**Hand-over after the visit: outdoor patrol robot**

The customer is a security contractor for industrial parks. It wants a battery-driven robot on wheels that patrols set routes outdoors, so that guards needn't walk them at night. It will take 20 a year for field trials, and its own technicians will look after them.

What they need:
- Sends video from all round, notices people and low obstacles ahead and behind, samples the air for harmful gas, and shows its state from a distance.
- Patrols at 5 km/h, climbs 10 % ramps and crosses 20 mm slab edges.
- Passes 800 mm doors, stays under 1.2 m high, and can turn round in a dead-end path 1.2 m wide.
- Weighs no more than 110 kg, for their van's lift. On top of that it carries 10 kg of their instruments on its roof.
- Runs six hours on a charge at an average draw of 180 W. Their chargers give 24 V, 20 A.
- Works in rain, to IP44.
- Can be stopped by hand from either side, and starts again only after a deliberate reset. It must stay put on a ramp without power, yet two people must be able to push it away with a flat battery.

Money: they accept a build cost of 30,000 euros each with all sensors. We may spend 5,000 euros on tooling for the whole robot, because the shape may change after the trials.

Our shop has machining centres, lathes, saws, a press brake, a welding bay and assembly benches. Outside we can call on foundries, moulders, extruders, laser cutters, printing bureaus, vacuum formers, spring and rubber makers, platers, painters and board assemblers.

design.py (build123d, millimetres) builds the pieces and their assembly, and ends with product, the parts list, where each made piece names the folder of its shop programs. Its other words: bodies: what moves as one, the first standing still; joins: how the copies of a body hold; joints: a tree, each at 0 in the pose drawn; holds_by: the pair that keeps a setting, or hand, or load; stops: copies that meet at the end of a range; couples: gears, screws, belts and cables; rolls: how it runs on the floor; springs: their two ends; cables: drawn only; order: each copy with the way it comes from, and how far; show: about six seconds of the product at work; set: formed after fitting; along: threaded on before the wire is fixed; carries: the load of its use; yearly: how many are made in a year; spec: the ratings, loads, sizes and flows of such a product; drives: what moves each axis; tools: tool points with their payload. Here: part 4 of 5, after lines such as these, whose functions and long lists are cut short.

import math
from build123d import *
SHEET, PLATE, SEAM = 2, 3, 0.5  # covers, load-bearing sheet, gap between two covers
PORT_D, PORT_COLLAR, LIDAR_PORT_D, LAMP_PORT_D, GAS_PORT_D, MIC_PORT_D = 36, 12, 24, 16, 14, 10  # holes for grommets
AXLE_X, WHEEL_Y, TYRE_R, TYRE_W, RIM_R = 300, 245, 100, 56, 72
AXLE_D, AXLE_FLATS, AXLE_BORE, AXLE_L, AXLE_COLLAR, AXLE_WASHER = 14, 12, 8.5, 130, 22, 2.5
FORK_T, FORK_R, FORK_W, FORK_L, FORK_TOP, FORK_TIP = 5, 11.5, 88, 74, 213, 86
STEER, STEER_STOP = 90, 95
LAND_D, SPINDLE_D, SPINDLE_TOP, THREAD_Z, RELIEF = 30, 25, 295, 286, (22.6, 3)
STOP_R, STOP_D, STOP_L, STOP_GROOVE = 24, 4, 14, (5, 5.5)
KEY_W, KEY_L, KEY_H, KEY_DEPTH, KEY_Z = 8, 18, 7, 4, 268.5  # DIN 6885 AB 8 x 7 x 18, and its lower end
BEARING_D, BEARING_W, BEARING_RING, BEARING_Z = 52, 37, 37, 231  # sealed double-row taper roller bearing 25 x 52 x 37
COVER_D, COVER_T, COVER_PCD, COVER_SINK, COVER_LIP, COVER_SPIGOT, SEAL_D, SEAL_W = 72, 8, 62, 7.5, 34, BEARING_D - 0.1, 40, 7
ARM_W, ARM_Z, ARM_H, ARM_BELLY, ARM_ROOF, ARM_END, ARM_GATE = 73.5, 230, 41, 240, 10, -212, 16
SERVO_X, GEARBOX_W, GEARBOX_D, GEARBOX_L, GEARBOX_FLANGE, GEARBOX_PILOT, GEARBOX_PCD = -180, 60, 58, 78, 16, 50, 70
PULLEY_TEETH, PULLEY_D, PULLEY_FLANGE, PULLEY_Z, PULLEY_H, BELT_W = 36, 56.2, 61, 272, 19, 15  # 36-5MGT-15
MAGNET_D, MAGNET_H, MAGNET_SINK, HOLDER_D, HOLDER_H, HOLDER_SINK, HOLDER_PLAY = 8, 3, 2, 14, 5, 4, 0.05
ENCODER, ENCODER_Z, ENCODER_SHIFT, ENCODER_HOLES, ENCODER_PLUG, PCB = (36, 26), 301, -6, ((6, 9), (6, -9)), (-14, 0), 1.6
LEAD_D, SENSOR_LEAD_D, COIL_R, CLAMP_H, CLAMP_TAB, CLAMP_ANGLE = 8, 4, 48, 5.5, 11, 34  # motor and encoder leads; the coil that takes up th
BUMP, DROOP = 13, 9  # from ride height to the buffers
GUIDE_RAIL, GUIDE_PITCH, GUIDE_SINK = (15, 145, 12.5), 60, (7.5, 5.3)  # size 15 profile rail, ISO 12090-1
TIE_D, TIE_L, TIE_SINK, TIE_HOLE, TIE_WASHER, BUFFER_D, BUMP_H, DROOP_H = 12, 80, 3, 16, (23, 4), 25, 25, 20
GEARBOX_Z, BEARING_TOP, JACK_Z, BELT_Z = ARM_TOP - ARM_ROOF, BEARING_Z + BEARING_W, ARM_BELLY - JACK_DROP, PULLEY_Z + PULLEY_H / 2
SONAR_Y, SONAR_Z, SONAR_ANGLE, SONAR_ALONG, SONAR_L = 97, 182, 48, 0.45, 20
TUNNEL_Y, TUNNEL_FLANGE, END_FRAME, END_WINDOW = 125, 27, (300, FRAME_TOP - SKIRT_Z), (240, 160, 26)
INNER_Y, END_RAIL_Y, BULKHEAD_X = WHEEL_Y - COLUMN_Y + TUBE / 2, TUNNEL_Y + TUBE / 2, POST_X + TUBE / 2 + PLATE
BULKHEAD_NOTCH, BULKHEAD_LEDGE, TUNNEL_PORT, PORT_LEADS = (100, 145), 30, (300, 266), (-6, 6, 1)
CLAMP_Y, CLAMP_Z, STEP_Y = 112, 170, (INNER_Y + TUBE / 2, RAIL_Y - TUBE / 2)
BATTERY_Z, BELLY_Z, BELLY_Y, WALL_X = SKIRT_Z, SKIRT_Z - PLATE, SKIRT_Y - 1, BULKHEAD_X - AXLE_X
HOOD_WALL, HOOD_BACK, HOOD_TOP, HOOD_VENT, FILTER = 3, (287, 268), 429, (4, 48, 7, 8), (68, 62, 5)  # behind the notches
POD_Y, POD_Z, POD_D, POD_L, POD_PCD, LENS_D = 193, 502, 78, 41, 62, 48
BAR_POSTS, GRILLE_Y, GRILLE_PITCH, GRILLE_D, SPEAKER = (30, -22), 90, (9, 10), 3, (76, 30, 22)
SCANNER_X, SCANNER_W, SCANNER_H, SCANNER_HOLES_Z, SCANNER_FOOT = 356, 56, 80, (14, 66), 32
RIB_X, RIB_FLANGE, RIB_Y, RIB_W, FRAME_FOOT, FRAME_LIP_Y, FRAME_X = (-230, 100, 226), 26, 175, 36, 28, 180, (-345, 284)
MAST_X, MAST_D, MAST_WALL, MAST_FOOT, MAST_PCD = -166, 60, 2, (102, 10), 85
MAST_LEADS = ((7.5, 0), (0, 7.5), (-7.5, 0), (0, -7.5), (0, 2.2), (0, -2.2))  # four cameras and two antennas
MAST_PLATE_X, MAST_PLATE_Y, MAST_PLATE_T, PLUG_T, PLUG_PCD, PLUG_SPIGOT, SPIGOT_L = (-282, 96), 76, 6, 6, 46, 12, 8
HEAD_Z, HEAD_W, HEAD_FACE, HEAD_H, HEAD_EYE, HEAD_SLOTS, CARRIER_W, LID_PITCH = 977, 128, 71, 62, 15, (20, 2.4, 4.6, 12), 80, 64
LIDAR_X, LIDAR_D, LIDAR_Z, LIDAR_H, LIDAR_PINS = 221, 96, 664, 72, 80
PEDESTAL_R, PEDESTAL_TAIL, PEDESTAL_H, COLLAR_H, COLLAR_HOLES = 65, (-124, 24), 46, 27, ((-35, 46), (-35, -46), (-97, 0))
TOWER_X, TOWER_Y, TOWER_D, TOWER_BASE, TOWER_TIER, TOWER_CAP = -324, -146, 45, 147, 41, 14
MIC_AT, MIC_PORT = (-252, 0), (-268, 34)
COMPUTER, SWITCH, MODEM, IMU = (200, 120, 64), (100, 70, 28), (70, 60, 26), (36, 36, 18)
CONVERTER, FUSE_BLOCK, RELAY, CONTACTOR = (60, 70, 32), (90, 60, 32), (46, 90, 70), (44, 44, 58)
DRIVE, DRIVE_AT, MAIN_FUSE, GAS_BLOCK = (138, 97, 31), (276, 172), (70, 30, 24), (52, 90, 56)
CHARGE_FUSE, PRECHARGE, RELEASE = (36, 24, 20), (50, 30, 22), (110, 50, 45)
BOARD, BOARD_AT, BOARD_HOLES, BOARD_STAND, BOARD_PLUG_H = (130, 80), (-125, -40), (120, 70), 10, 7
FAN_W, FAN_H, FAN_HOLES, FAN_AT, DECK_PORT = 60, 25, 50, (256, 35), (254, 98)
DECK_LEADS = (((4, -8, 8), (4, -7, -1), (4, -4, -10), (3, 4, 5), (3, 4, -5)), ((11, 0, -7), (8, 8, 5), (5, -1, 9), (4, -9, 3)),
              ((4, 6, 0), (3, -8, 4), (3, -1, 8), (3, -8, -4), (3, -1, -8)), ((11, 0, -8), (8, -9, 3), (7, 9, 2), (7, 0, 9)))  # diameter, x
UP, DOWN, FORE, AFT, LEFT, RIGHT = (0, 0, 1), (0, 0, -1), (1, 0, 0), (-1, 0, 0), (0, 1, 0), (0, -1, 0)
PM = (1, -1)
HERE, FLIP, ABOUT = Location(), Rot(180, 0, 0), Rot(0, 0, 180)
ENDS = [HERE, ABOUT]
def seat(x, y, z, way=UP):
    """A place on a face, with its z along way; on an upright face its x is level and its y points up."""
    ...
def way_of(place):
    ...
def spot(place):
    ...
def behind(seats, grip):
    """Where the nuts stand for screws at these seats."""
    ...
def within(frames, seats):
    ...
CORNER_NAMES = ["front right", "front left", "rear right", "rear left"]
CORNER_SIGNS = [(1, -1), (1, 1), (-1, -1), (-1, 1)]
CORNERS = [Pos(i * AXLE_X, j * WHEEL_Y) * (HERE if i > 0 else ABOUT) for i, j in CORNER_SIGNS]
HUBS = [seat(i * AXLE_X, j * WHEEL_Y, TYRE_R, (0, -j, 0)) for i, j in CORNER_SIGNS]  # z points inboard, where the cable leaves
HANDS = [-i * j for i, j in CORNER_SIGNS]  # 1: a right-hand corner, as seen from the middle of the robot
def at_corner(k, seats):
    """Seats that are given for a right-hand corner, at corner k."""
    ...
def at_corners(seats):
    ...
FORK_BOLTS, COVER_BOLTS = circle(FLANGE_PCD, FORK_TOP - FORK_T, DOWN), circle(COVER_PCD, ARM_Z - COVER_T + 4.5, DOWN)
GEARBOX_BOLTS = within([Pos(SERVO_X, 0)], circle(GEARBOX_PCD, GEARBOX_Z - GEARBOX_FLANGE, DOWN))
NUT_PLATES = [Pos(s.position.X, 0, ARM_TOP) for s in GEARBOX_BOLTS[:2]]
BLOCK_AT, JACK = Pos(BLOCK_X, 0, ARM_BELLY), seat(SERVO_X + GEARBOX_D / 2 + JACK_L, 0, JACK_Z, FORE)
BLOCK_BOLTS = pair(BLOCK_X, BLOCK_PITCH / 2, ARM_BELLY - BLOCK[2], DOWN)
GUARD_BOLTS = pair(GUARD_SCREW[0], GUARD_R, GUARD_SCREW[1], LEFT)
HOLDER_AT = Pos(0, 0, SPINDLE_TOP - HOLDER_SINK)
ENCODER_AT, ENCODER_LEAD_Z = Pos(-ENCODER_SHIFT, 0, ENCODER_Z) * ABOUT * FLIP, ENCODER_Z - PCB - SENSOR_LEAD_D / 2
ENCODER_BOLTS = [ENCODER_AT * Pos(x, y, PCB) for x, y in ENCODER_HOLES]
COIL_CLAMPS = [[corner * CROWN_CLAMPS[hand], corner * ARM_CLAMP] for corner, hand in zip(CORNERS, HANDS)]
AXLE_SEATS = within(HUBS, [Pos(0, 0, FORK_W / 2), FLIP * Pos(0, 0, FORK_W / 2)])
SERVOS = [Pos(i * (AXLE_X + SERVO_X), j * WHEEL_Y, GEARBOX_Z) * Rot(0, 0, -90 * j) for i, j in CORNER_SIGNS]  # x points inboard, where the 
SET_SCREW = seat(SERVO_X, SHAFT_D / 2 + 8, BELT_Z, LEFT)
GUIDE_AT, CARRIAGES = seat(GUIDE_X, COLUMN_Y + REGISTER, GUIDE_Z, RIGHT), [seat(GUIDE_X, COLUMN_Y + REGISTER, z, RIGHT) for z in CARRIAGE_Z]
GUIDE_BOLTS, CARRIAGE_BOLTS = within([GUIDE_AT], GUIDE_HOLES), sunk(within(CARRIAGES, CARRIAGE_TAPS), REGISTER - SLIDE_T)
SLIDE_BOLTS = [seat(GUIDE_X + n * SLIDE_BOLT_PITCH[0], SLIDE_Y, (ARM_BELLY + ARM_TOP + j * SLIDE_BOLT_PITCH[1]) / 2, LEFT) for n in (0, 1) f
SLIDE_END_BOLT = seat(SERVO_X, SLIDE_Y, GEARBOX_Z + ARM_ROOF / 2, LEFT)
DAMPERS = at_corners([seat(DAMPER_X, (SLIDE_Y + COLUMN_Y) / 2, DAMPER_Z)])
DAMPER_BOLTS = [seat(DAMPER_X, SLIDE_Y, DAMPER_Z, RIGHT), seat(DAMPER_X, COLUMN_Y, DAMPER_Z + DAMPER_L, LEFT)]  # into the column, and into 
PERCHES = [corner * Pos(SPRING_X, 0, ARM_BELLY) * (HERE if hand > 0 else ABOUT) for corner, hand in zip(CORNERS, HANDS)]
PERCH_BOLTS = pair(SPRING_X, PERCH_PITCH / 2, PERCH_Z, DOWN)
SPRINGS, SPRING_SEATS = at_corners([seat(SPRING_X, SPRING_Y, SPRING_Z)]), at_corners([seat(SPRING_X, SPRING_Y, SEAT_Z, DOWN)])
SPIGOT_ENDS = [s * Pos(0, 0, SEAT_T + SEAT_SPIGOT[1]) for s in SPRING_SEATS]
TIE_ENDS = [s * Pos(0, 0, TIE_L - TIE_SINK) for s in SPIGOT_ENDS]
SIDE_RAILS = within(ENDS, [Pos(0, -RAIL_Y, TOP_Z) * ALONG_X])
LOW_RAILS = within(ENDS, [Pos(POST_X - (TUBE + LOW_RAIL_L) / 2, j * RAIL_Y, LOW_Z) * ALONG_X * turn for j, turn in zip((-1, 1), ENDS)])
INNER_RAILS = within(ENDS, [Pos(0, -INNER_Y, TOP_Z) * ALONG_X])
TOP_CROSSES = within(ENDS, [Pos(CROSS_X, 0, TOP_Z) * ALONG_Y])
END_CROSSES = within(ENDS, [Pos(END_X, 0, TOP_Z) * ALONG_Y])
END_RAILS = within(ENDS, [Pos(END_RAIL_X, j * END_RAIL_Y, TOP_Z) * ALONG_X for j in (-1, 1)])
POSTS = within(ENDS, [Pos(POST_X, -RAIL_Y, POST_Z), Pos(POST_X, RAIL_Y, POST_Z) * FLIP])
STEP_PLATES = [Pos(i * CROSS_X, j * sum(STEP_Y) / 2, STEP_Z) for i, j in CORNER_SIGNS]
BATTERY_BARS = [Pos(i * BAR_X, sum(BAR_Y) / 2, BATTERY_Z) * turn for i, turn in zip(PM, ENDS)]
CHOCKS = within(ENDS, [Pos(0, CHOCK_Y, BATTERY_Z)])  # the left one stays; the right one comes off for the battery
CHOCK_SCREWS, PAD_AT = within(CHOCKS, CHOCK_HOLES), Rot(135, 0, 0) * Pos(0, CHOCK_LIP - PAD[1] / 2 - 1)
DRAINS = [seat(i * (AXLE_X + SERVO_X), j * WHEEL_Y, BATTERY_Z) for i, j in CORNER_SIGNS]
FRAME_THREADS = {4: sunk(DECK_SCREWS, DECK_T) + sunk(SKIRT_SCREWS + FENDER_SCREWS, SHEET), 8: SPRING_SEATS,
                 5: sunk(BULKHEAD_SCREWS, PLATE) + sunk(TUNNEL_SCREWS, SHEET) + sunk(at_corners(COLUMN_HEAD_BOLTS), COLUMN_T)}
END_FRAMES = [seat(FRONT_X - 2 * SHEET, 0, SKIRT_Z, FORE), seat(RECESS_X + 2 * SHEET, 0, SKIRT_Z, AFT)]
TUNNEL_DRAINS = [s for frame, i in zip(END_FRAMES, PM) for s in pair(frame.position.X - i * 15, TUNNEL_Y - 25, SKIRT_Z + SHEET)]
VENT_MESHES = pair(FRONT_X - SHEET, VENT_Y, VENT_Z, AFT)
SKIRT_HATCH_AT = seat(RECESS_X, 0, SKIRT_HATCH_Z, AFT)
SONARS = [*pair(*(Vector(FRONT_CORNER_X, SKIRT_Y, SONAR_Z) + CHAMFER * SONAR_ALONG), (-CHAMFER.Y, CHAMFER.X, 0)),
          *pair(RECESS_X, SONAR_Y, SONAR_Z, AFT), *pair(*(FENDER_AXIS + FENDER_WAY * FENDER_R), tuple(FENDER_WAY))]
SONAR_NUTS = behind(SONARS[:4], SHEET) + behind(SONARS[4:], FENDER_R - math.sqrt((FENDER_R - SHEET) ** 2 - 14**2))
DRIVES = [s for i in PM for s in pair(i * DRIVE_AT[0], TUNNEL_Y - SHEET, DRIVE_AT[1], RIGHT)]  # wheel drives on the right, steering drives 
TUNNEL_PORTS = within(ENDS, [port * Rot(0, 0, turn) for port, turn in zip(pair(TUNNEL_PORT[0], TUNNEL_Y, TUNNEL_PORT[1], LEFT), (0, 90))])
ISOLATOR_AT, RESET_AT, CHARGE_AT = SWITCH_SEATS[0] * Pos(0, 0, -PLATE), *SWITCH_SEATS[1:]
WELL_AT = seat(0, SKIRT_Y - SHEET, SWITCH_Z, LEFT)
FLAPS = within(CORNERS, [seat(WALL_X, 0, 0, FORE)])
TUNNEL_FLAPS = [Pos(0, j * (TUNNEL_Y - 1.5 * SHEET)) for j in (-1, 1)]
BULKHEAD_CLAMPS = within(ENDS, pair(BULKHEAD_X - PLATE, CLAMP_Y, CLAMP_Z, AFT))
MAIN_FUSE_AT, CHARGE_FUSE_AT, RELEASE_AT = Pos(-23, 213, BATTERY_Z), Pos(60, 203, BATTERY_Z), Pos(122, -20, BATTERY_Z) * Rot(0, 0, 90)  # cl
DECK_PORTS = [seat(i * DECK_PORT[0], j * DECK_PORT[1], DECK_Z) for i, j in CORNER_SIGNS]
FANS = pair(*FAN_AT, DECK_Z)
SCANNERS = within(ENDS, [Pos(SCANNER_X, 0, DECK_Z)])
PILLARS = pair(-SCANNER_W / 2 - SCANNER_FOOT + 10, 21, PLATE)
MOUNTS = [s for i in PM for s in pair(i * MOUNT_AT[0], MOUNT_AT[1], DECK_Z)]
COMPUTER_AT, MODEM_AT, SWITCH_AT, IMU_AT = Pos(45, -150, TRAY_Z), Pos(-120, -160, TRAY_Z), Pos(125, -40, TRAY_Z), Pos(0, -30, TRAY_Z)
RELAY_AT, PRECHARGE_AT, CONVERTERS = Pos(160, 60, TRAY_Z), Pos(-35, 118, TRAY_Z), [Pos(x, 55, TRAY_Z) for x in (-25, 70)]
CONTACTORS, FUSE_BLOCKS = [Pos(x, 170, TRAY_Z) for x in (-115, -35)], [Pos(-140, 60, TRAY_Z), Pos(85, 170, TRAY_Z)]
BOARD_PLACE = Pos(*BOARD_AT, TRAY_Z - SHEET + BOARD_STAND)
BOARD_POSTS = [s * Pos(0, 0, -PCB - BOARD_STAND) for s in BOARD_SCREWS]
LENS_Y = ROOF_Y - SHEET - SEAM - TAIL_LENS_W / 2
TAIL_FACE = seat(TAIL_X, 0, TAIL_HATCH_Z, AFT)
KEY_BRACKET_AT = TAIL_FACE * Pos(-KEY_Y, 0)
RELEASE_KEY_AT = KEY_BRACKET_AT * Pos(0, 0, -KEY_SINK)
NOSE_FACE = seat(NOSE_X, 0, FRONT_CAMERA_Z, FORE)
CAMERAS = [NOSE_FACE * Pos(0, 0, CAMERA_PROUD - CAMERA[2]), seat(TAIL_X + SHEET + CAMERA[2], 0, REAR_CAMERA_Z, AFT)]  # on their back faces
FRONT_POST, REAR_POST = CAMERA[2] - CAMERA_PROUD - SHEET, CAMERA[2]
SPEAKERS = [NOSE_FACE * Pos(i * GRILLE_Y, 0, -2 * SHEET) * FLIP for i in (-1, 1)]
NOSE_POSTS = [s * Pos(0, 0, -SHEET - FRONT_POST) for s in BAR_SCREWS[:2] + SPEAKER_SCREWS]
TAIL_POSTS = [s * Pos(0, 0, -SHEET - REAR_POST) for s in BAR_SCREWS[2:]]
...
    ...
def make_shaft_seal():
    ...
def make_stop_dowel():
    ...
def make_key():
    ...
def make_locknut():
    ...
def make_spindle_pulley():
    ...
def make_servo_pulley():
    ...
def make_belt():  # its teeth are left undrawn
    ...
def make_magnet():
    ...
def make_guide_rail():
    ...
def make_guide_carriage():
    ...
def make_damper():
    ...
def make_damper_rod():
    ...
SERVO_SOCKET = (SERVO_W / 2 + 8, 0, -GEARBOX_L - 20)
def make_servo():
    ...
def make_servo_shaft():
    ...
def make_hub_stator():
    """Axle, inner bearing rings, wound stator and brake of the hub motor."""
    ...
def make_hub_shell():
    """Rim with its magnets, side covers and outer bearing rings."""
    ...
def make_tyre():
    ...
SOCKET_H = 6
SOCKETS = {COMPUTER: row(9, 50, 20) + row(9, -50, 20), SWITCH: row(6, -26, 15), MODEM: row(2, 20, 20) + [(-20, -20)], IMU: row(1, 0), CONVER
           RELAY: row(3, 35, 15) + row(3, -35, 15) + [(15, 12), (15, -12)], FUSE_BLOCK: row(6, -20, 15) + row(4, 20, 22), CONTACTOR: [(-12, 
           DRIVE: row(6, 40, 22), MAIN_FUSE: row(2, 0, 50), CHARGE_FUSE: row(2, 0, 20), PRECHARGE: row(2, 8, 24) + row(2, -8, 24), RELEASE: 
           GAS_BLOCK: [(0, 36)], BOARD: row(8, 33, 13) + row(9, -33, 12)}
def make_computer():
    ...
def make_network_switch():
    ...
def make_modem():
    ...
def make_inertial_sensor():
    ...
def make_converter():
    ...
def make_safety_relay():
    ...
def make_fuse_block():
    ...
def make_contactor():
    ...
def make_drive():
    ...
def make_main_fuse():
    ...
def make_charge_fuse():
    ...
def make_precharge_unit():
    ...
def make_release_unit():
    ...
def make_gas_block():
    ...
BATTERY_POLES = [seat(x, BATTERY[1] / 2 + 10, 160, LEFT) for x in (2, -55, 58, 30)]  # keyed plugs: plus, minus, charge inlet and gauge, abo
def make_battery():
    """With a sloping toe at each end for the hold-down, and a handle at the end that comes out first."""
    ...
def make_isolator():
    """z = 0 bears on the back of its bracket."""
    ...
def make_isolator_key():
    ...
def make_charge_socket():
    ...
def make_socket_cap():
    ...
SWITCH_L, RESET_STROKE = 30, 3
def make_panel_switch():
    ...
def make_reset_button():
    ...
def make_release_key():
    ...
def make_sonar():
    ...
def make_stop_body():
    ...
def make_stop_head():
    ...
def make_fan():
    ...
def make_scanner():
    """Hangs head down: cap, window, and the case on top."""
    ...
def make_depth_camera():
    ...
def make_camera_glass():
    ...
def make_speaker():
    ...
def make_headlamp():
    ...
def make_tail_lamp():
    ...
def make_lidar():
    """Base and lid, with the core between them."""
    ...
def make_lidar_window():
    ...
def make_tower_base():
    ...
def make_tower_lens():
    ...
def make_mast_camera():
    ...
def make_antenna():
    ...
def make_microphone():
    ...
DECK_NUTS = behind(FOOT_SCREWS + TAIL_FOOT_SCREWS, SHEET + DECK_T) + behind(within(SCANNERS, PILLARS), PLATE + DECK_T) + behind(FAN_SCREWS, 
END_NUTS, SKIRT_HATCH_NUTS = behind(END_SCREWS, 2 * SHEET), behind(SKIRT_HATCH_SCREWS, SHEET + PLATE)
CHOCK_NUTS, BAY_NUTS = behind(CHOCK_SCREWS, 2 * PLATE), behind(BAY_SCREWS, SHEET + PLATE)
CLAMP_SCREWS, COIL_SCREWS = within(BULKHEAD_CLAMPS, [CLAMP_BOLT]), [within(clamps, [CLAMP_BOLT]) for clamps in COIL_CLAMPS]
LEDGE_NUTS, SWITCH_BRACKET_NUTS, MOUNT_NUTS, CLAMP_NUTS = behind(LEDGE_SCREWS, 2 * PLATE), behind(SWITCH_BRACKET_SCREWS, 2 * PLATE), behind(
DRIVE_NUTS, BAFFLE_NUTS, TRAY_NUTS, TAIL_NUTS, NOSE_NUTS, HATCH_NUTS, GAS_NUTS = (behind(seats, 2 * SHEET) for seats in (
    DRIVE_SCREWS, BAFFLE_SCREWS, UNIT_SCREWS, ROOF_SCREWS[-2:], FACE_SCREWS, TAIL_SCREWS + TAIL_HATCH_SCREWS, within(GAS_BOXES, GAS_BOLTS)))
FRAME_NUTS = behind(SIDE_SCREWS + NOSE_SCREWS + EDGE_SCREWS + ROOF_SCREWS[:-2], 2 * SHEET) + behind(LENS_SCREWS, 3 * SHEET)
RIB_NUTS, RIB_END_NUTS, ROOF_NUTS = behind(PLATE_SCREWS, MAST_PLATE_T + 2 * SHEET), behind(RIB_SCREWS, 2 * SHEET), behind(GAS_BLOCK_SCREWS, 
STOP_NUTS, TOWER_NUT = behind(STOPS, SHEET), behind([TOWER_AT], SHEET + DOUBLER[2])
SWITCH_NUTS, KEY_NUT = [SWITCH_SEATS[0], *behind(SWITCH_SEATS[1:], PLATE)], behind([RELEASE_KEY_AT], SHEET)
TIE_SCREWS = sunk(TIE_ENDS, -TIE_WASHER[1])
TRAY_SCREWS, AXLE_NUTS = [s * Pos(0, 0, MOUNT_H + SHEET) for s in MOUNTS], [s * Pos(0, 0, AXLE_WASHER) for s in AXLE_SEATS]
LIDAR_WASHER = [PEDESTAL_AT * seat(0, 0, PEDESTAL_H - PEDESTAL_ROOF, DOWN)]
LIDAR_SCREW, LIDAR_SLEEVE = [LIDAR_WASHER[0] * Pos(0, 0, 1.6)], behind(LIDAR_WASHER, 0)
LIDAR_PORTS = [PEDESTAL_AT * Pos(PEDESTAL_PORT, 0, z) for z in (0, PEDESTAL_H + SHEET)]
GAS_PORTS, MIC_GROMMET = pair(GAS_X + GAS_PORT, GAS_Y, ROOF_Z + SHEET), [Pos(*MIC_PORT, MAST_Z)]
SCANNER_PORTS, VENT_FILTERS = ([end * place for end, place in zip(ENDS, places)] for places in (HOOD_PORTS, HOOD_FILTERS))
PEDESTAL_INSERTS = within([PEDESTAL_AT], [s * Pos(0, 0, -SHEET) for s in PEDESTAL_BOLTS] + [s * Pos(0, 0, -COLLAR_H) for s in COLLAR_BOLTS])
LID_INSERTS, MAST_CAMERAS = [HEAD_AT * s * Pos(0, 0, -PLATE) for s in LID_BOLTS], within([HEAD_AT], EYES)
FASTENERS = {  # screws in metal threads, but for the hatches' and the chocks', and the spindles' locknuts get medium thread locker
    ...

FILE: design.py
    "Cap screw M6x25": within(CORNERS, PERCH_BOLTS),
    "Cap screw M6x30": at_corners(DAMPER_BOLTS),
    "Cap screw M8x120": TIE_SCREWS,
    "Jack screw": within(CORNERS, [JACK]),
    "Tie washer": TIE_ENDS,
    "Sunk screw M3x8": within([HEAD_AT], LID_BOLTS),
    "Sunk screw M6x16": within([MAST_AT], MAST_BOLTS),
    "Set screw": within(CORNERS, [SET_SCREW]),
    "Tapping screw 2.2": within(CORNERS, ENCODER_BOLTS),
    "Tapping screw 2.9": within(PODS, POD_BOLTS) + within(MAST_CAMERAS, EYE_BOLTS),
    "Axle washer": AXLE_SEATS,
    "Axle nut": AXLE_NUTS,
    "Panel nut": SONAR_NUTS + STOP_NUTS + TOWER_NUT + SWITCH_NUTS + KEY_NUT,
    "Clinch nut M4": DECK_NUTS + END_NUTS + SKIRT_HATCH_NUTS + DRIVE_NUTS + SWITCH_BRACKET_NUTS + BAY_NUTS + TRAY_NUTS + TAIL_NUTS + NOSE_NUTS + HATCH_NUTS
    + GAS_NUTS + FRAME_NUTS + RIB_END_NUTS + ROOF_NUTS + BAFFLE_NUTS + CLAMP_NUTS,
    "Clinch nut M5": CHOCK_NUTS + LEDGE_NUTS + RIB_NUTS,
    "Clinch nut M6": MOUNT_NUTS,
    "Rivet nut M4": FRAME_THREADS[4],
    "Rivet nut M5": FRAME_THREADS[5],
    "Rivet nut M8": FRAME_THREADS[8],
    "Nose standoff": NOSE_POSTS,
    "Tail standoff": TAIL_POSTS,
    "Board standoff": BOARD_POSTS,
    "Insert M3": LID_INSERTS,
    "Insert M4": PEDESTAL_INSERTS,
    "Pillar": within(SCANNERS, PILLARS),
    "Tray mount": MOUNTS,
    **{f"{name.capitalize()} grommet": [port] for name, port in zip(CORNER_NAMES, DECK_PORTS)},
    "Mast gland": MAST_GLANDS,
    "Vent mesh": VENT_MESHES,
    "Drain mesh": DRAINS + TUNNEL_DRAINS,
    "Tunnel grommet": TUNNEL_PORTS,
    "Lidar grommet": LIDAR_PORTS,
    "Scanner grommet": SCANNER_PORTS,
    "Lamp grommet": PODS,
    "Gas grommet": GAS_PORTS,
    "Microphone grommet": MIC_GROMMET,
    "Cable clamp": BULKHEAD_CLAMPS + sum(COIL_CLAMPS, []),
    "Lidar washer": LIDAR_WASHER,
    "Sleeve": LIDAR_SLEEVE,
    "Sonar": SONARS,
}


def each(piece, places):
    return [place * piece for place in places]


def corners(place=HERE):
    return [corner * place for corner in CORNERS]


if __name__ == "__main__":
    assembly = Compound(children=[
        *each(make_side_rail(), SIDE_RAILS),  # Side rail
        *each(make_low_rail(), LOW_RAILS),  # Low rail
        *each(make_inner_rail(), INNER_RAILS),  # Inner rail
        *each(make_end_rail(), END_RAILS),  # End rail
        *each(make_top_cross(), TOP_CROSSES),  # Top cross
        *each(make_step_plate(), STEP_PLATES),  # Step plate
        *each(make_end_cross(), END_CROSSES),  # End cross
        *each(make_post(), POSTS),  # Post
        *each(make_bulkhead(), ENDS),  # Bulkhead
        *each(make_splash_flap(), FLAPS),  # Splash flap
        HERE * make_front_tunnel(),  # Front tunnel-1
        ABOUT * make_rear_tunnel(),  # Rear tunnel-1
        *each(make_front_flap(), TUNNEL_FLAPS),  # Front flap
        *each(make_rear_flap(), within([ABOUT], TUNNEL_FLAPS)),  # Rear flap
        *each(make_end_frame(), END_FRAMES),  # End frame
        *each(make_drive(), DRIVES[::2]),  # Wheel drive
        *each(make_drive(), DRIVES[1::2]),  # Steering drive
        HERE * make_switch_bracket(),  # Switch bracket-1
        ISOLATOR_AT * make_isolator(),  # Isolator-1
        ISOLATOR_AT * make_isolator_key(),  # Isolator key-1
        RESET_AT * make_panel_switch(),  # Reset switch-1
        RESET_AT * make_reset_button(),  # Reset button-1
        CHARGE_AT * make_charge_socket(),  # Charge socket-1
        CHARGE_AT * make_socket_cap(),  # Socket cap-1
        HERE * make_baffle(),  # Baffle-1
        HERE * make_belly_plate(),  # Belly plate-1
        Pos(0, 0, BATTERY_Z) * make_battery(),  # Battery-1
        *each(make_battery_pad(), within(CHOCKS, [PAD_AT])),  # Battery pad
        *each(make_battery_guide(), BATTERY_BARS),  # Battery guide
        *each(make_battery_chock(), CHOCKS),  # Battery chock
        MAIN_FUSE_AT * make_main_fuse(),  # Main fuse-1
        CHARGE_FUSE_AT * make_charge_fuse(),  # Charge fuse-1
        RELEASE_AT * make_release_unit(),  # Release unit-1

        *each(make_right_column(), CORNERS[::3]),  # Right column
        *each(make_left_column(), CORNERS[1:3]),  # Left column
        *each(make_guide_rail(), at_corners([GUIDE_AT])),  # Guide rail
        *each(make_guide_carriage(), at_corners(CARRIAGES)),  # Guide carriage
        *each(make_right_slide(), CORNERS[::3]),  # Right slide
        *each(make_left_slide(), CORNERS[1:3]),  # Left slide
        *each(make_wheel_arm(), CORNERS),  # Wheel arm
        *each(make_spring_perch(), PERCHES),  # Spring perch
        *each(make_spring(), SPRINGS),  # Spring
        *each(make_spring_seat(), SPRING_SEATS),  # Spring seat
        *each(make_tie_sleeve(), TIE_ENDS),  # Tie sleeve
        *each(make_buffer(BUMP_H), SPIGOT_ENDS),  # Bump buffer
        *each(make_buffer(DROOP_H), behind(TIE_ENDS, 0)),  # Droop buffer
        *each(make_damper(), DAMPERS),  # Damper
        *each(make_damper_rod(), DAMPERS),  # Damper rod
        *each(make_outer_ring(), corners(Pos(0, 0, BEARING_Z))),  # Bearing outer ring
        *each(make_inner_ring(), corners(Pos(0, 0, BEARING_Z))),  # Bearing inner ring
        *each(make_seal_cover(), CORNERS),  # Seal cover
        *each(make_shaft_seal(), corners(Pos(0, 0, ARM_Z - SEAL_W))),  # Shaft seal
        *each(make_spindle(), CORNERS),  # Spindle
        *each(make_fork_leg(), within(CORNERS, ENDS)),  # Fork leg
        *each(make_stop_dowel(), corners(Pos(STOP_R, 0, FORK_TOP))),  # Stop dowel
        *each(make_key(), corners(seat(SPINDLE_D / 2 - KEY_DEPTH, 0, KEY_Z, FORE))),  # Key
        *each(make_spindle_pulley(), corners(Pos(0, 0, PULLEY_Z))),  # Spindle pulley
        *each(make_locknut(), corners(Pos(0, 0, THREAD_Z + 1))),  # Locknut
        *each(make_servo(), SERVOS),  # Servo
        *each(make_servo_shaft(), corners(Pos(SERVO_X, 0, GEARBOX_Z))),  # Servo shaft
        *each(make_servo_pulley(), corners(Pos(SERVO_X, 0, PULLEY_Z))),  # Servo pulley
        *each(make_belt(), corners(Pos(0, 0, BELT_Z))),  # Belt
        *each(make_tension_block(), corners(BLOCK_AT)),  # Tension block
        *each(make_nut_plate(), within(CORNERS, NUT_PLATES)),  # Nut plate
        *each(make_magnet_holder(), corners(HOLDER_AT)),  # Magnet holder
        *each(make_magnet(), corners(HOLDER_AT * Pos(0, 0, HOLDER_H - MAGNET_SINK))),  # Magnet
        *each(make_belt_guard(), CORNERS),  # Belt guard
        *each(make_encoder_board(), corners(ENCODER_AT)),  # Encoder board
        *each(make_hub_stator(), HUBS),  # Hub stator
        *each(make_hub_shell(), HUBS),  # Hub shell
        *each(make_tyre(), HUBS),  # Tyre

        HERE * make_deck(),  # Deck-1
        HERE * make_side_skirt(),  # Side skirt-1
        HERE * make_left_skirt(),  # Left skirt-1
        WELL_AT * make_switch_well(),  # Switch well-1
        HERE * make_front_skirt(),  # Front skirt-1
        HERE * make_right_fender(),  # Right fender-1
        HERE * make_left_fender(),  # Left fender-1
        HERE * make_rear_panel(),  # Rear panel-1
        SKIRT_HATCH_AT * make_skirt_hatch(),  # Skirt hatch-1
        *each(make_fan(), FANS),  # Fan
        *each(make_scanner_bracket(), SCANNERS),  # Scanner bracket
        *each(make_scanner(), SCANNERS),  # Scanner
        HERE * make_front_hood(),  # Front hood-1
        ABOUT * make_rear_hood(),  # Rear hood-1
        *each(make_vent_filter(), VENT_FILTERS),  # Vent filter

        HERE * make_tray(),  # Tray-1
        COMPUTER_AT * make_computer(),  # Computer-1
        SWITCH_AT * make_network_switch(),  # Network switch-1
        MODEM_AT * make_modem(),  # Modem-1
        IMU_AT * make_inertial_sensor(),  # Inertial sensor-1
        RELAY_AT * make_safety_relay(),  # Safety relay-1
        CONVERTERS[0] * make_converter(),  # Converter 19 V-1
        CONVERTERS[1] * make_converter(),  # Converter 12 V-1
        *each(make_contactor(), CONTACTORS),  # Contactor
        PRECHARGE_AT * make_precharge_unit(),  # Precharge unit-1
        *each(make_fuse_block(), FUSE_BLOCKS),  # Fuse block
        BOARD_PLACE * make_io_board(),  # IO board-1

        HERE * make_right_frame(),  # Right frame-1
        HERE * make_left_frame(),  # Left frame-1
        *each(make_rib(), [Pos(x, 0) for x in RIB_X]),  # Rib
        HERE * make_right_panel(),  # Right panel-1
        HERE * make_left_panel(),  # Left panel-1
        *each(make_stop_body(), STOPS),  # Stop switch
        *each(make_stop_head(), STOPS),  # Stop button
        HERE * make_nose(),  # Nose-1
        NOSE_FACE * make_nose_plate(),  # Nose plate-1
        NOSE_FACE * make_camera_gasket(),  # Camera gasket-1
        *each(make_speaker(), SPEAKERS),  # Loudspeaker
        *each(make_pod(), PODS),  # Pod
        *each(make_headlamp(), PODS),  # Headlamp
        *each(make_pod_lens(), [s * Pos(0, 0, POD_L) for s in PODS]),  # Pod lens
        HERE * make_tail(),  # Tail-1
        HERE * make_right_cheek(),  # Right cheek-1
        HERE * make_left_cheek(),  # Left cheek-1
        TAIL_FACE * make_hatch_frame(),  # Hatch frame-1
        TAIL_FACE * make_tail_hatch(),  # Tail hatch-1

        KEY_BRACKET_AT * make_key_bracket(),  # Key bracket-1
        RELEASE_KEY_AT * make_panel_switch(),  # Release switch-1
        RELEASE_KEY_AT * make_release_key(),  # Release key-1
        *each(make_tail_lens(), [Pos(0, j * LENS_Y) for j in (-1, 1)]),  # Tail lens
        *each(make_tail_lamp(), TAIL_LAMPS),  # Tail lamp
        *each(make_camera_bar(), CAMERAS),  # Camera bar
        *each(make_depth_camera(), CAMERAS),  # Depth camera
        *each(make_camera_glass(), CAMERAS),  # Camera glass

        HERE * make_roof(),  # Roof-1
        TOWER_AT * Pos(0, 0, -SHEET) * make_roof_doubler(),  # Roof doubler-1
        PEDESTAL_AT * make_pedestal(),  # Pedestal-1
        PEDESTAL_AT * Pos(0, 0, PEDESTAL_H) * make_collar(),  # Collar-1
        Pos(LIDAR_X, 0, LIDAR_Z) * make_lidar(),  # Lidar-1
        Pos(LIDAR_X, 0, LIDAR_Z) * make_lidar_window(),  # Lidar window-1
        TOWER_AT * make_tower_base(),  # Tower-1
        TOWER_AT * Pos(0, 0, TOWER_BASE) * make_tower_lens(),  # Green tier-1
        TOWER_AT * Pos(0, 0, TOWER_BASE + TOWER_TIER) * make_tower_lens(),  # Amber tier-1
        TOWER_AT * Pos(0, 0, TOWER_BASE + 2 * TOWER_TIER) * make_tower_lens(),  # Red tier-1
        *each(make_gas_base(), GAS_BOXES),  # Gas base
        *each(make_gas_block(), [b * Pos(0, 0, SHEET) for b in GAS_BOXES]),  # Gas sensor
        *each(make_gas_cover(), GAS_BOXES),  # Gas cover
        *each(make_gas_grille(), GAS_GRILLES),  # Gas grille
        *each(make_gas_front(), GAS_FRONTS),  # Gas front
        Pos(*MIC_AT, MAST_Z) * make_microphone(),  # Microphone-1
        MAST_AT * make_mast_plate(),  # Mast plate-1
        MAST_AT * make_mast_foot(),  # Mast foot-1
        MAST_AT * Pos(0, 0, MAST_FOOT[1]) * make_mast_tube(),  # Mast tube-1
        HEAD_AT * make_mast_plug(),  # Mast plug-1
        HEAD_AT * make_head_floor(),  # Head floor-1
        *each(make_head_wall(), within([HEAD_AT], ENDS)),  # Head wall
        HEAD_AT * make_camera_carrier(),  # Camera carrier-1
        *each(make_mast_camera(), MAST_CAMERAS),  # Mast camera
        HEAD_AT * make_head_lid(),  # Head lid-1
        HEAD_AT * Pos(0, 0, HEAD_H + PLATE) * make_antenna(),  # Antenna-1

        *each(make_button_screw(4, 8), FASTENERS["Black screw M4x8"]),  # Black screw M4x8
        *each(make_button_screw(4, 12), FASTENERS["Black screw M4x12"]),  # Black screw M4x12
        *each(make_cap_screw(4, 12), FASTENERS["Black cap screw M4x12"]),  # Black cap screw M4x12
        *each(make_button_screw(4, 8), FASTENERS["Screw M4x8"]),  # Screw M4x8
        *each(make_captive_screw(), FASTENERS["Captive screw"]),  # Captive screw
        *each(make_button_screw(6, 8), FASTENERS["Sealing screw"]),  # Sealing screw
        *each(make_button_screw(3, 6), FASTENERS["Screw M3x6"]),  # Screw M3x6
        *each(make_button_screw(3, 8), FASTENERS["Screw M3x8"]),  # Screw M3x8
        *each(make_button_screw(4, 10), FASTENERS["Screw M4x10"]),  # Screw M4x10
        *each(make_button_screw(5, 8), FASTENERS["Screw M5x8"]),  # Screw M5x8
        *each(make_button_screw(5, 12), FASTENERS["Screw M5x12"]),  # Screw M5x12
        *each(make_button_screw(5, 16), FASTENERS["Screw M5x16"]),  # Screw M5x16
        *each(make_button_screw(6, 8), FASTENERS["Screw M6x8"]),  # Screw M6x8
        *each(make_button_screw(6, 12), FASTENERS["Screw M6x12"]),  # Screw M6x12
        *each(make_button_screw(6, 16), FASTENERS["Screw M6x16"]),  # Screw M6x16
        *each(make_cap_screw(4, 8), FASTENERS["Cap screw M4x8"]),  # Cap screw M4x8
        *each(make_cap_screw(4, 12), FASTENERS["Cap screw M4x12"]),  # Cap screw M4x12
        *each(make_cap_screw(4, 16), FASTENERS["Cap screw M4x16"]),  # Cap screw M4x16
        *each(make_cap_screw(4, 30), FASTENERS["Cap screw M4x30"]),  # Cap screw M4x30
        *each(make_cap_screw(4, 35), FASTENERS["Cap screw M4x35"]),  # Cap screw M4x35
        *each(make_cap_screw(5, 20), FASTENERS["Cap screw M5x20"]),  # Cap screw M5x20
        *each(make_cap_screw(5, 25), FASTENERS["Cap screw M5x25"]),  # Cap screw M5x25
        *each(make_cap_screw(6, 20), FASTENERS["Cap screw M6x20"]),  # Cap screw M6x20
        *each(make_cap_screw(6, 25), FASTENERS["Cap screw M6x25"]),  # Cap screw M6x25
        *each(make_cap_screw(6, 30), FASTENERS["Cap screw M6x30"]),  # Cap screw M6x30
        *each(make_cap_screw(8, 120), FASTENERS["Cap screw M8x120"]),  # Cap screw M8x120
        *each(make_jack_screw(), FASTENERS["Jack screw"]),  # Jack screw
        *each(make_tie_washer(), FASTENERS["Tie washer"]),  # Tie washer
        *each(make_sunk_screw(3, 8), FASTENERS["Sunk screw M3x8"]),  # Sunk screw M3x8
        *each(make_sunk_screw(6, 16), FASTENERS["Sunk screw M6x16"]),  # Sunk screw M6x16
        *each(make_set_screw(), FASTENERS["Set screw"]),  # Set screw
        *each(make_tapping_screw(2.2, 6.5), FASTENERS["Tapping screw 2.2"]),  # Tapping screw 2.2
        *each(make_tapping_screw(2.9, 9.5), FASTENERS["Tapping screw 2.9"]),  # Tapping screw 2.9
        *each(make_axle_washer(), FASTENERS["Axle washer"]),  # Axle washer
        *each(make_axle_nut(), FASTENERS["Axle nut"]),  # Axle nut
        *each(make_panel_nut(), FASTENERS["Panel nut"]),  # Panel nut
        *each(make_clinch_nut(4), FASTENERS["Clinch nut M4"]),  # Clinch nut M4
        *each(make_clinch_nut(5), FASTENERS["Clinch nut M5"]),  # Clinch nut M5
        *each(make_clinch_nut(6), FASTENERS["Clinch nut M6"]),  # Clinch nut M6
        *each(make_rivet_nut(4), FASTENERS["Rivet nut M4"]),  # Rivet nut M4
        *each(make_rivet_nut(5), FASTENERS["Rivet nut M5"]),  # Rivet nut M5
        *each(make_rivet_nut(8), FASTENERS["Rivet nut M8"]),  # Rivet nut M8
        *each(make_standoff(FRONT_POST), FASTENERS["Nose standoff"]),  # Nose standoff
        *each(make_standoff(REAR_POST), FASTENERS["Tail standoff"]),  # Tail standoff
        *each(make_standoff(BOARD_STAND), FASTENERS["Board standoff"]),  # Board standoff
        *each(make_insert(3, 6), FASTENERS["Insert M3"]),  # Insert M3
        *each(make_insert(4, 8), FASTENERS["Insert M4"]),  # Insert M4
        *each(make_pillar(), FASTENERS["Pillar"]),  # Pillar
        *each(make_tray_mount(), FASTENERS["Tray mount"]),  # Tray mount
        DECK_PORTS[0] * make_deck_grommet(DECK_LEADS[0]),  # Front right grommet-1
        DECK_PORTS[1] * make_deck_grommet(DECK_LEADS[1]),  # Front left grommet-1
        DECK_PORTS[2] * make_deck_grommet(DECK_LEADS[2]),  # Rear right grommet-1
        DECK_PORTS[3] * make_deck_grommet(DECK_LEADS[3]),  # Rear left grommet-1
        *each(make_mast_gland(), FASTENERS["Mast gland"]),  # Mast gland
        *each(make_vent_mesh(), FASTENERS["Vent mesh"]),  # Vent mesh
        *each(make_drain_mesh(), FASTENERS["Drain mesh"]),  # Drain mesh
        *each(make_tunnel_grommet(), FASTENERS["Tunnel grommet"]),  # Tunnel grommet
        *each(make_grommet(LIDAR_PORT_D, SHEET, 5), FASTENERS["Lidar grommet"]),  # Lidar grommet
        *each(make_grommet(LAMP_PORT_D, HOOD_WALL, 5), FASTENERS["Scanner grommet"]),  # Scanner grommet
        *each(make_grommet(LAMP_PORT_D, SHEET, 3), FASTENERS["Lamp grommet"]),  # Lamp grommet
        *each(make_grommet(GAS_PORT_D, 2 * SHEET, 3), FASTENERS["Gas grommet"]),  # Gas grommet
        *each(make_grommet(MIC_PORT_D, MAST_PLATE_T + SHEET, 3), FASTENERS["Microphone grommet"]),  # Microphone grommet
        *each(make_cable_clamp(), FASTENERS["Cable clamp"]),  # Cable clamp
        *each(make_lidar_washer(), FASTENERS["Lidar washer"]),  # Lidar washer
        *each(make_sleeve(), FASTENERS["Sleeve"]),  # Sleeve
        *each(make_sonar(), FASTENERS["Sonar"]),  # Sonar
    ])


# ---------------------------------------------------------------- cables
BEND = 3.5  # radius of each bend, in cable diameters
POWER, PLUS, DATA, BUS, NETWORK = "black rubber", "red rubber", "#55595e rubber", "#5b3f91 rubber", "#2f6fb3 rubber"
LOGIC_FUSES, DRIVE_FUSES = FUSE_BLOCKS
POLES = within([Pos(0, 0, BATTERY_Z)], BATTERY_POLES)
RELEASE_LOOP = [STOPS[0] * Pos(10, 0, -30), STOPS[0] * Pos(-10, 0, -30), STOPS[1] * Pos(10, 0, -30)]  # at the stop buttons' third contacts
SCANNER_PLUG, FAN_PLUG = seat(-SCANNER_W / 2, 0, SCANNER_HOLES_Z[1], AFT), seat(-FAN_W / 2, 0, FAN_H / 2, AFT)


def socket(place, size, k):
    return place * Pos(*SOCKETS[size][k], size[2] + SOCKET_H)


def computer(k):
    return socket(COMPUTER_AT, COMPUTER, k)


def io_board(k):
    """Plug J<k> of the I/O board."""
    return BOARD_PLACE * Pos(*SOCKETS[BOARD][k - 1], PCB + BOARD_PLUG_H)


def drive(i, j, k):
    """Socket k, counted from the bulkhead, of the drive at end i and on side j."""
    x, z = (middle + offset for middle, offset in zip(DRIVE_AT, SOCKETS[DRIVE][k]))
    return seat(i * x, j * (TUNNEL_Y - SHEET - DRIVE[2] - SOCKET_H), z, (0, -j, 0))


def port(k, n):
    """The route word for hole n of the deck grommet at corner k."""
    at = (DECK_PORTS[k] * Pos(*DECK_LEADS[k][n][1:])).position
    return f"x{at.X:g},y{at.Y:g}"


def mast(n):
    """The route word for hole n of the mast's glands."""
    return f"x{MAST_X + MAST_LEADS[n][0]:g},y{MAST_LEADS[n][1]:g}"


def back(place, depth=0):
    return behind([place], depth)[0]


def bent(d, corners, body="chassis"):
    """Points and directions along straight runs, with a round bend at each corner."""
    through = [(corners[0], along(corners))]
    for before, corner, after in zip(corners, corners[1:], corners[2:]):
        u, v = along((before, corner)), along((corner, after))
        half_turn = math.radians(u.get_angle(v)) / 2
        setback, bulge = BEND * d * math.tan(half_turn), BEND * d * (1 / math.cos(half_turn) - 1)
        through += [(corner - u * setback, u), (corner + (v - u).normalized() * bulge, (u + v).normalized()), (corner + v * setback, v)]
    through.append((corners[-1], along(corners[-2:])))
    return [[body, [round(c, 2) for c in point], [round(c, 4) for c in way]] for point, way in through]


def lead(d, finish, start, route, end, i=1, loose_end=()):
    """A cable from start to end. Each word of route runs it to that coordinate, a bare letter to the end's; i = -1 mirrors the x of the route."""
    corners = [start.position]
    for move in route.split():
        to = {w[0]: float(w[1:]) * (i if w[0] == "x" else 1) if w[1:] else getattr(end.position, w.upper()) for w in move.split(",")}
        corners.append(Vector(*(to.get(axis, was) for axis, was in zip("xyz", corners[-1]))))
    return {"d": d, "finish": finish, "through": [*loose_end, *bent(d, [*corners, end.position])]}


def coil(k, side, fork, arm):
    """Wound round the arm's head like a clock spring, from the crown's clamp to the arm's: steering bends it a little, and doesn't twist it."""
    sweep, low, rise, count = 540 + CLAMP_ANGLE, FORK_TOP + CLAMP_H, ARM_BELLY - FORK_TOP - 2 * CLAMP_H, 16
    points = []
    for n in (*range(1, 7), *range(9, count + 1)):
        place = CORNERS[k] * Rot(0, 0, side * (CLAMP_ANGLE - sweep * n / count)) * seat(COIL_R, 0, low + rise * n / count, (0, -side * COIL_R * math.radians(sweep), rise))
        points.append([fork if 2 * n < count else arm, [round(c, 2) for c in place.position], way_of(place)])
    return points


def corner_cables(k, wheel_route, servo_route, encoder_route):
    """Each hangs in a free bow between the arm and the chassis. All are laid in from the side with their plugs on; the wheel's carries
    its axle nut and washer, which need only be slackened."""
    (i, j), fork, arm = CORNER_SIGNS[k], f"{CORNER_NAMES[k]} fork", f"{CORNER_NAMES[k]} arm"
    side, plug = HANDS[k], ENCODER_AT.position.X - ENCODER_PLUG[0] + 2
    at = lambda x, inboard, z: (CORNERS[k] * Pos(x, side * inboard, z)).position
    entry = lambda n: Pos(i * (TUNNEL_PORT[0] + PORT_LEADS[n]), j * (TUNNEL_Y + 8), TUNNEL_PORT[1] + PORT_LEADS[n])
    climb = [at(0, AXLE_L / 2 - 3, TYRE_R), at(0, 95, TYRE_R), at(0, 95, 150), *((COIL_CLAMPS[k][0] * Pos(side * run, 0, CLAMP_H)).position for run in (45, 0))]
    wheel = bent(LEAD_D, climb, fork) + coil(k, side, fork, arm) + bent(LEAD_D, [at(-COIL_R, inboard, ARM_BELLY - CLAMP_H) for inboard in (20, 40)], arm)
    plug_y, plug_z, clamp = SERVO_SOCKET[0], GEARBOX_Z + SERVO_SOCKET[2], BULKHEAD_X - PLATE - CLAMP_H
    servo = bent(LEAD_D, [at(SERVO_X - aside, plug_y + run, plug_z) for aside, run in ((0, 0), (0, 8), (3, 18))], arm)  # behind the damper
    encoder = bent(SENSOR_LEAD_D, [at(x, inboard, ENCODER_LEAD_Z) for x, inboard in ((plug, 0), (56, 0), (56, 20))], arm)
    return [lead(LEAD_D, POWER, entry(0), wheel_route, drive(i, -1, 4 if j > 0 else 1), i, wheel),
            lead(LEAD_D, POWER, Pos(i * (clamp - 18), j * (CLAMP_Y + 29), CLAMP_Z), f"x{clamp},y{j * (CLAMP_Y + 21)} {servo_route}", drive(i, 1, int(j < 0)), i, servo),
            lead(SENSOR_LEAD_D, DATA, entry(1), encoder_route, drive(i, 1, 3 + (j < 0)), i, encoder)]


CABLES = [
    # battery, fuses, isolator and contactors
    lead(7, PLUS, POLES[0], "y", socket(MAIN_FUSE_AT, MAIN_FUSE, 1)),
    lead(7, PLUS, socket(MAIN_FUSE_AT, MAIN_FUSE, 0), "", ISOLATOR_AT * Pos(0, -18, -41)),
    lead(7, PLUS, ISOLATOR_AT * Pos(0, 18, -41), f"z235 x-96,y182 y140 y85,z275 x-190 {port(3, 2)} z370 y25 x z435 y", socket(LOGIC_FUSES, FUSE_BLOCK, 8)),
    lead(7, POWER, POLES[1], f"y185 x-110 y92,z255 x-190 {port(3, 3)} z370 y156 x z420 y", socket(LOGIC_FUSES, FUSE_BLOCK, 6)),
    lead(8, POWER, POLES[2], "y", socket(CHARGE_FUSE_AT, CHARGE_FUSE, 1)),
    lead(8, POWER, back(CHARGE_AT, 24), "y", socket(CHARGE_FUSE_AT, CHARGE_FUSE, 0)),
    lead(4, BUS, POLES[3], f"y175 z289 x102 y-90 {port(0, 0)} z470 y x", computer(15)),
    lead(7, PLUS, socket(LOGIC_FUSES, FUSE_BLOCK, 9), "z445 x,y", socket(CONTACTORS[0], CONTACTOR, 0)),
    lead(7, PLUS, socket(CONTACTORS[0], CONTACTOR, 1), "z445 x", socket(CONTACTORS[1], CONTACTOR, 0)),
    lead(7, PLUS, socket(CONTACTORS[1], CONTACTOR, 1), "z445 x,y", socket(DRIVE_FUSES, FUSE_BLOCK, 6)),
    lead(7, POWER, socket(LOGIC_FUSES, FUSE_BLOCK, 7), "z430 y140 x y", socket(DRIVE_FUSES, FUSE_BLOCK, 7)),
    *[lead(3, PLUS, socket(CONTACTORS[1], CONTACTOR, n) * Pos(0, -5.5, -3), "y", socket(PRECHARGE_AT, PRECHARGE, n)) for n in (0, 1)],
    # drives
    lead(11, POWER, drive(1, -1, 2), f"y-45 z290 {port(1, 0)} z440 x,y", socket(DRIVE_FUSES, FUSE_BLOCK, 5)),
    lead(8, POWER, drive(1, 1, 2), f"y45 z275 {port(1, 1)} z460 x,y", socket(DRIVE_FUSES, FUSE_BLOCK, 4)),
    lead(11, POWER, drive(-1, -1, 2), f"y-45 z290 {port(3, 0)} z490 x,y", socket(DRIVE_FUSES, FUSE_BLOCK, 0)),
    lead(8, POWER, drive(-1, 1, 2), f"y44 z275 {port(3, 1)} z506 x,y", socket(DRIVE_FUSES, FUSE_BLOCK, 3)),
    lead(4, BUS, drive(1, -1, 0), f"y-65 z295 x190 y-99 {port(0, 1)} z440 x215 y-130 x y", computer(8)),
    lead(4, BUS, drive(-1, -1, 0), f"y-65 z295 x-190 y-98 {port(2, 0)} z365 x-155 y-65 x z440 y", computer(0)),
    *[lead(4, BUS, drive(i, -1, 5), "", drive(i, 1, 5), i) for i in PM],
    *[cable for k in (0, 2) for cable in corner_cables(k, "y-25 x,z", "y0 x,z", "y45 x,z")],
    *[cable for k in (1, 3) for cable in corner_cables(k, "y40 x,y-40,z", "y30 x,z", "y60 x,z")],
    # brake release: its control loop runs through the right stop button, the key and the left stop button
    lead(4, POWER, socket(RELEASE_AT, RELEASE, 1), f"z278 y-84 x200 {port(0, 2)} z495 y-235 x-40 x-90,y,z", RELEASE_LOOP[0]),
    lead(4, POWER, RELEASE_LOOP[1], "x-190 y", back(RELEASE_KEY_AT, SWITCH_L)),
    lead(4, POWER, RELEASE_KEY_AT * Pos(-10, 0, -20), "y215 x-190 y", RELEASE_LOOP[2]),
    lead(5, POWER, socket(RELEASE_AT, RELEASE, 0), "z248 x z", drive(1, -1, 3)),
    lead(5, POWER, socket(RELEASE_AT, RELEASE, 2), "z312 x-130 z248,y-56 x z", drive(-1, -1, 3)),
    lead(5, DATA, socket(RELEASE_AT, RELEASE, 3), f"z268 y80 x200 {port(1, 2)} z378 x216 y z455 x", socket(RELAY_AT, RELAY, 7)),
    # stop circuit
    lead(4, POWER, socket(LOGIC_FUSES, FUSE_BLOCK, 3), "z420 x-90 y-5 z450 x40 y x", socket(RELAY_AT, RELAY, 3)),
    lead(5, DATA, back(STOPS[0], 40), "y x", socket(RELAY_AT, RELAY, 4)),
    lead(5, DATA, back(STOPS[1], 40), "y x", socket(RELAY_AT, RELAY, 0)),
    lead(4, DATA, RESET_AT * Pos(0, 10, -20), f"z280 y190 x92 y88 x200 {port(1, 3)} z365 x209 y z450 x", socket(RELAY_AT, RELAY, 6)),
    lead(5, DATA, socket(RELAY_AT, RELAY, 1), "z470 y x", socket(CONTACTORS[0], CONTACTOR, 2)),
    lead(5, DATA, socket(RELAY_AT, RELAY, 2), "z480 y58 x y", socket(PRECHARGE_AT, PRECHARGE, 3)),
    lead(5, DATA, socket(PRECHARGE_AT, PRECHARGE, 2), "z440 x,y", socket(CONTACTORS[1], CONTACTOR, 2)),
    lead(3, DATA, socket(RELAY_AT, RELAY, 5), "z445 y x", computer(7)),
    # computer and network
    lead(5, POWER, socket(LOGIC_FUSES, FUSE_BLOCK, 5), "z415 x y", socket(CONVERTERS[0], CONVERTER, 0)),
    lead(5, POWER, socket(LOGIC_FUSES, FUSE_BLOCK, 4), "z415 y120 x y", socket(CONVERTERS[1], CONVERTER, 0)),
    lead(5, POWER, socket(CONVERTERS[0], CONVERTER, 2), "z445 x y", computer(4)),
    lead(4, POWER, socket(CONVERTERS[1], CONVERTER, 2), "z410 x,y", socket(SWITCH_AT, SWITCH, 0)),
    lead(4, POWER, socket(CONVERTERS[1], CONVERTER, 1), "z410 y-85 x y", socket(MODEM_AT, MODEM, 1)),
    lead(5, NETWORK, computer(6), "z445 x,y", socket(SWITCH_AT, SWITCH, 2)),
    lead(5, NETWORK, socket(MODEM_AT, MODEM, 0), "z420 x55 y x", socket(SWITCH_AT, SWITCH, 1)),
    lead(5, NETWORK, seat(LIDAR_X - LIDAR_D / 2, 0, LIDAR_Z + 16, AFT), "x149 z420 x,y", socket(SWITCH_AT, SWITCH, 4)),
    lead(5, NETWORK, SCANNERS[0] * SCANNER_PLUG, "x250 y-28,z440 x y", socket(SWITCH_AT, SWITCH, 5)),
    lead(5, NETWORK, SCANNERS[1] * SCANNER_PLUG, "x z435 y", socket(SWITCH_AT, SWITCH, 3)),
    lead(3, DATA, socket(IMU_AT, IMU, 0), "z440 x,y", computer(2)),
    lead(4, DATA, back(CAMERAS[0]), "x335 y x", computer(5)),
    lead(4, DATA, back(CAMERAS[1]), "x-240 z445 x y", computer(3)),
    lead(3, DATA, SPEAKERS[0] * Pos(0, 0, SPEAKER[2]), "x340 y-125 z445 x y", computer(17)),
    lead(3, DATA, SPEAKERS[1] * Pos(0, 0, SPEAKER[2]), "x330 y-90 z450 y-130 x130 y x", computer(16)),
    lead(3, POWER, seat(MIC_AT[0], 15, MAST_Z + 38, LEFT), f"y27 x-292 z683 x{MIC_PORT[0]},y{MIC_PORT[1]} z585 y5 x-235 z440 x-60 y x", computer(9)),  # with a loop of slack
    lead(3, DATA, back(MAST_CAMERAS[0]), f"{mast(0)} z510 x-135 y x", computer(10)),
    lead(3, DATA, back(MAST_CAMERAS[1]), f"{mast(1)} z540 x-135 z515 y x", computer(11)),
    lead(3, DATA, back(MAST_CAMERAS[2]), f"{mast(2)} z585 y-25 x-135 z520 y x", computer(12)),
    lead(3, DATA, back(MAST_CAMERAS[3]), f"{mast(3)} z525 x-140 y x", computer(13)),
    lead(3, POWER, HEAD_AT * Pos(*MAST_LEADS[4], HEAD_H + PLATE), "z530 y25 x-140 y x", computer(14)),
    lead(3, POWER, HEAD_AT * Pos(*MAST_LEADS[5], HEAD_H + PLATE), "z490 y x", socket(MODEM_AT, MODEM, 2)),
    # I/O board
    lead(4, POWER, socket(LOGIC_FUSES, FUSE_BLOCK, 0), "z410 x,y", io_board(9)),
    lead(4, BUS, computer(1), "z445 x,y", io_board(10)),
    lead(4, POWER, back(TOWER_AT, 14), "z390 x y", io_board(12)),
    lead(3, POWER, back(PODS[0], -16), "x335 y-105 x65 z425 x y", io_board(11)),
    lead(3, POWER, back(TAIL_LAMPS[0], 6), "x-330 y-140 z395 x-135 y x", io_board(14)),
    lead(3, POWER, FANS[0] * FAN_PLUG, "x210 z385 x y", io_board(16)),
    lead(3, DATA, socket(GAS_BOXES[0] * Pos(0, 0, SHEET), GAS_BLOCK, 0), "z692 x-137,y-148.5 z535 y-30 x y", io_board(1)),
    lead(3, DATA, back(SONARS[0], SONAR_L), f"x390,y-258 z267 y-160 x301 y-93 {port(0, 3)} z360 y x180 z395 x", io_board(7)),
    lead(3, DATA, back(SONARS[2], SONAR_L), f"x-350 z225 y-120 x-262 {port(2, 1)} z385 y-55 x y", io_board(2)),
    lead(3, DATA, back(SONARS[4], SONAR_L), f"x-405,y-263 z267 x-350 y-160 x-301 y-90 {port(2, 2)} z390 y-60 x y", io_board(4)),
    lead(3, POWER, back(PODS[1], -16), "x325 y-95 x65 z425 x z385 y", io_board(13)),
    lead(3, POWER, back(TAIL_LAMPS[1], 6), "x-370 z460 y5 x-250 z390 x y", io_board(15)),
    lead(3, POWER, FANS[1] * FAN_PLUG, "x210 z390 y-35 x y", io_board(17)),
    lead(3, DATA, socket(GAS_BOXES[1] * Pos(0, 0, SHEET), GAS_BLOCK, 0), "z692 x-137,y148.5 z520 y115 x z390 y", io_board(8)),
    lead(3, DATA, back(SONARS[1], SONAR_L), f"x390,y258 z267 y160 x301 y105 z305 y-103 {port(0, 4)} z355 x205 y-40 z395 x y", io_board(6)),
    lead(3, DATA, back(SONARS[3], SONAR_L), f"x-350 z275 x-310 z300 y-102 {port(2, 3)} z390 y-55 x y", io_board(3)),
    lead(3, DATA, back(SONARS[5], SONAR_L), f"x-405,y263 z267 x-350 y160 x-301 y105 z305 y-106 {port(2, 4)} z365 x-145 z395 y x", io_board(5)),
]


# ---------------------------------------------------------------- product
COPY = {spot(p): f"{name}-{k + 1}" for name, places in FASTENERS.items() for k, p in enumerate(places)}


def named(places):
    return [COPY[spot(p)] for p in places]


def numbered(name, *numbers):
    return [f"{name}-{n}" for n in numbers]


def put(names, way=UP, travel=350):
    return [{"put": [names] if isinstance(names, str) else names, "from": list(way), "travel": travel}]


def steered(names, *path):
    return [{"put": [names] if isinstance(names, str) else names, "path": [list(move) for move in path]}]


def fit(places, travel=18):
    """Steps for the fasteners at these places, each along its own axis."""
    ways = {}
    for p in places:
        ways.setdefault(tuple(way_of(p)), []).append(COPY[spot(p)])
    return [step for way, names in ways.items() for step in put(names, way, travel)]


def bench(name, first, *steps):
    """A group that is built aside, on its first piece."""
    return [{"group": name, "steps": [{"put": [first] if isinstance(first, str) else first}, *(s for part in steps for s in part)]}]


def fitted(name, way, travel, first, *steps):
    return bench(name, first, *steps) + put("@" + name, way, travel)


def joined(names, other, how):
    return [[name, other, how] for name in names]


def handed(k, piece):
    return f"{'Right' if HANDS[k] > 0 else 'Left'} {piece}-{k // 2 + 1}"


def corner_bodies(k):
    n, name, at = k + 1, CORNER_NAMES[k], [CORNERS[k]]
    own = lambda *pieces: [f"{piece}-{n}" for piece in pieces]
    two = lambda piece: numbered(piece, 2 * n - 1, 2 * n)
    on_fork, on_arm = map(named, zip(COIL_CLAMPS[k], COIL_SCREWS[k]))
    return {
        f"{name} arm": own("Wheel arm", "Bearing outer ring", "Seal cover", "Shaft seal", "Servo", "Tension block", "Belt", "Belt guard", "Encoder board", "Spring perch",
                           "Splash flap", "Damper rod") + [handed(k, "slide")] + two("Guide carriage") + two("Nut plate") + on_arm
        + named(within(at, COVER_BOLTS + GEARBOX_BOLTS + BLOCK_BOLTS + PERCH_BOLTS + ENCODER_BOLTS + [JACK]))
        + named(at_corner(k, GUARD_BOLTS + CARRIAGE_BOLTS + SLIDE_BOLTS + [SLIDE_END_BOLT, DAMPER_BOLTS[1]])),
        f"{name} fork": own("Spindle", "Bearing inner ring", "Stop dowel", "Key", "Spindle pulley", "Locknut", "Magnet holder", "Magnet", "Hub stator") + on_fork
        + two("Fork leg") + named(within(at, FORK_BOLTS) + AXLE_SEATS[2 * k:2 * n] + AXLE_NUTS[2 * k:2 * n]),
        f"{name} wheel": own("Hub shell", "Tyre"),
        f"{name} servo shaft": own("Servo shaft", "Servo pulley", "Set screw"),
    }

def corner_joints(k):
    name, (i, j) = CORNER_NAMES[k], CORNER_SIGNS[k]
    hinge = lambda joint, on, moves, at, axis: {"name": f"{name} {joint}", "type": "hinge", "on": on, "moves": f"{name} {moves}", "at": list(at), "axis": list(axis)}
    return [
        {**hinge("suspension", "chassis", "arm", at_corner(k, [GUIDE_AT * Pos(0, 0, GUIDE_RAIL[2] / 2)])[0].position, UP), "type": "slide", "range": [-DROOP, BUMP]},
        {**hinge("steering", f"{name} arm", "fork", (i * AXLE_X, j * WHEEL_Y, BEARING_Z + BEARING_W / 2), UP), "range": [-STEER, STEER]},
        hinge("wheel", f"{name} fork", "wheel", HUBS[k].position, LEFT),
        hinge("servo", f"{name} arm", "servo shaft", SERVOS[k].position, UP),
    ]


def corner_joins(k):
    """The bearing sits on k6 and in N7. The stop dowel is shut in between fork and seal cover. The buffers grip the tie's sleeve."""
    n = k + 1
    return [[f"Bearing outer ring-{n}", f"Wheel arm-{n}", "press"],
            *joined([f"Bearing inner ring-{n}", f"Stop dowel-{n}"], f"Spindle-{n}", "press"), [f"Shaft seal-{n}", f"Seal cover-{n}", "press"],
            *joined([f"Magnet-{n}", f"Spindle-{n}"], f"Magnet holder-{n}", "glue"), *joined([f"Bump buffer-{n}", f"Droop buffer-{n}"], f"Tie sleeve-{n}", "press"),
            *joined([f"Top cross-{(n + 1) // 2}", f"Side rail-{k % 2 + 1}"], f"Step plate-{n}", "weld"), [f"Splash flap-{n}", f"Wheel arm-{n}", "glue"]]
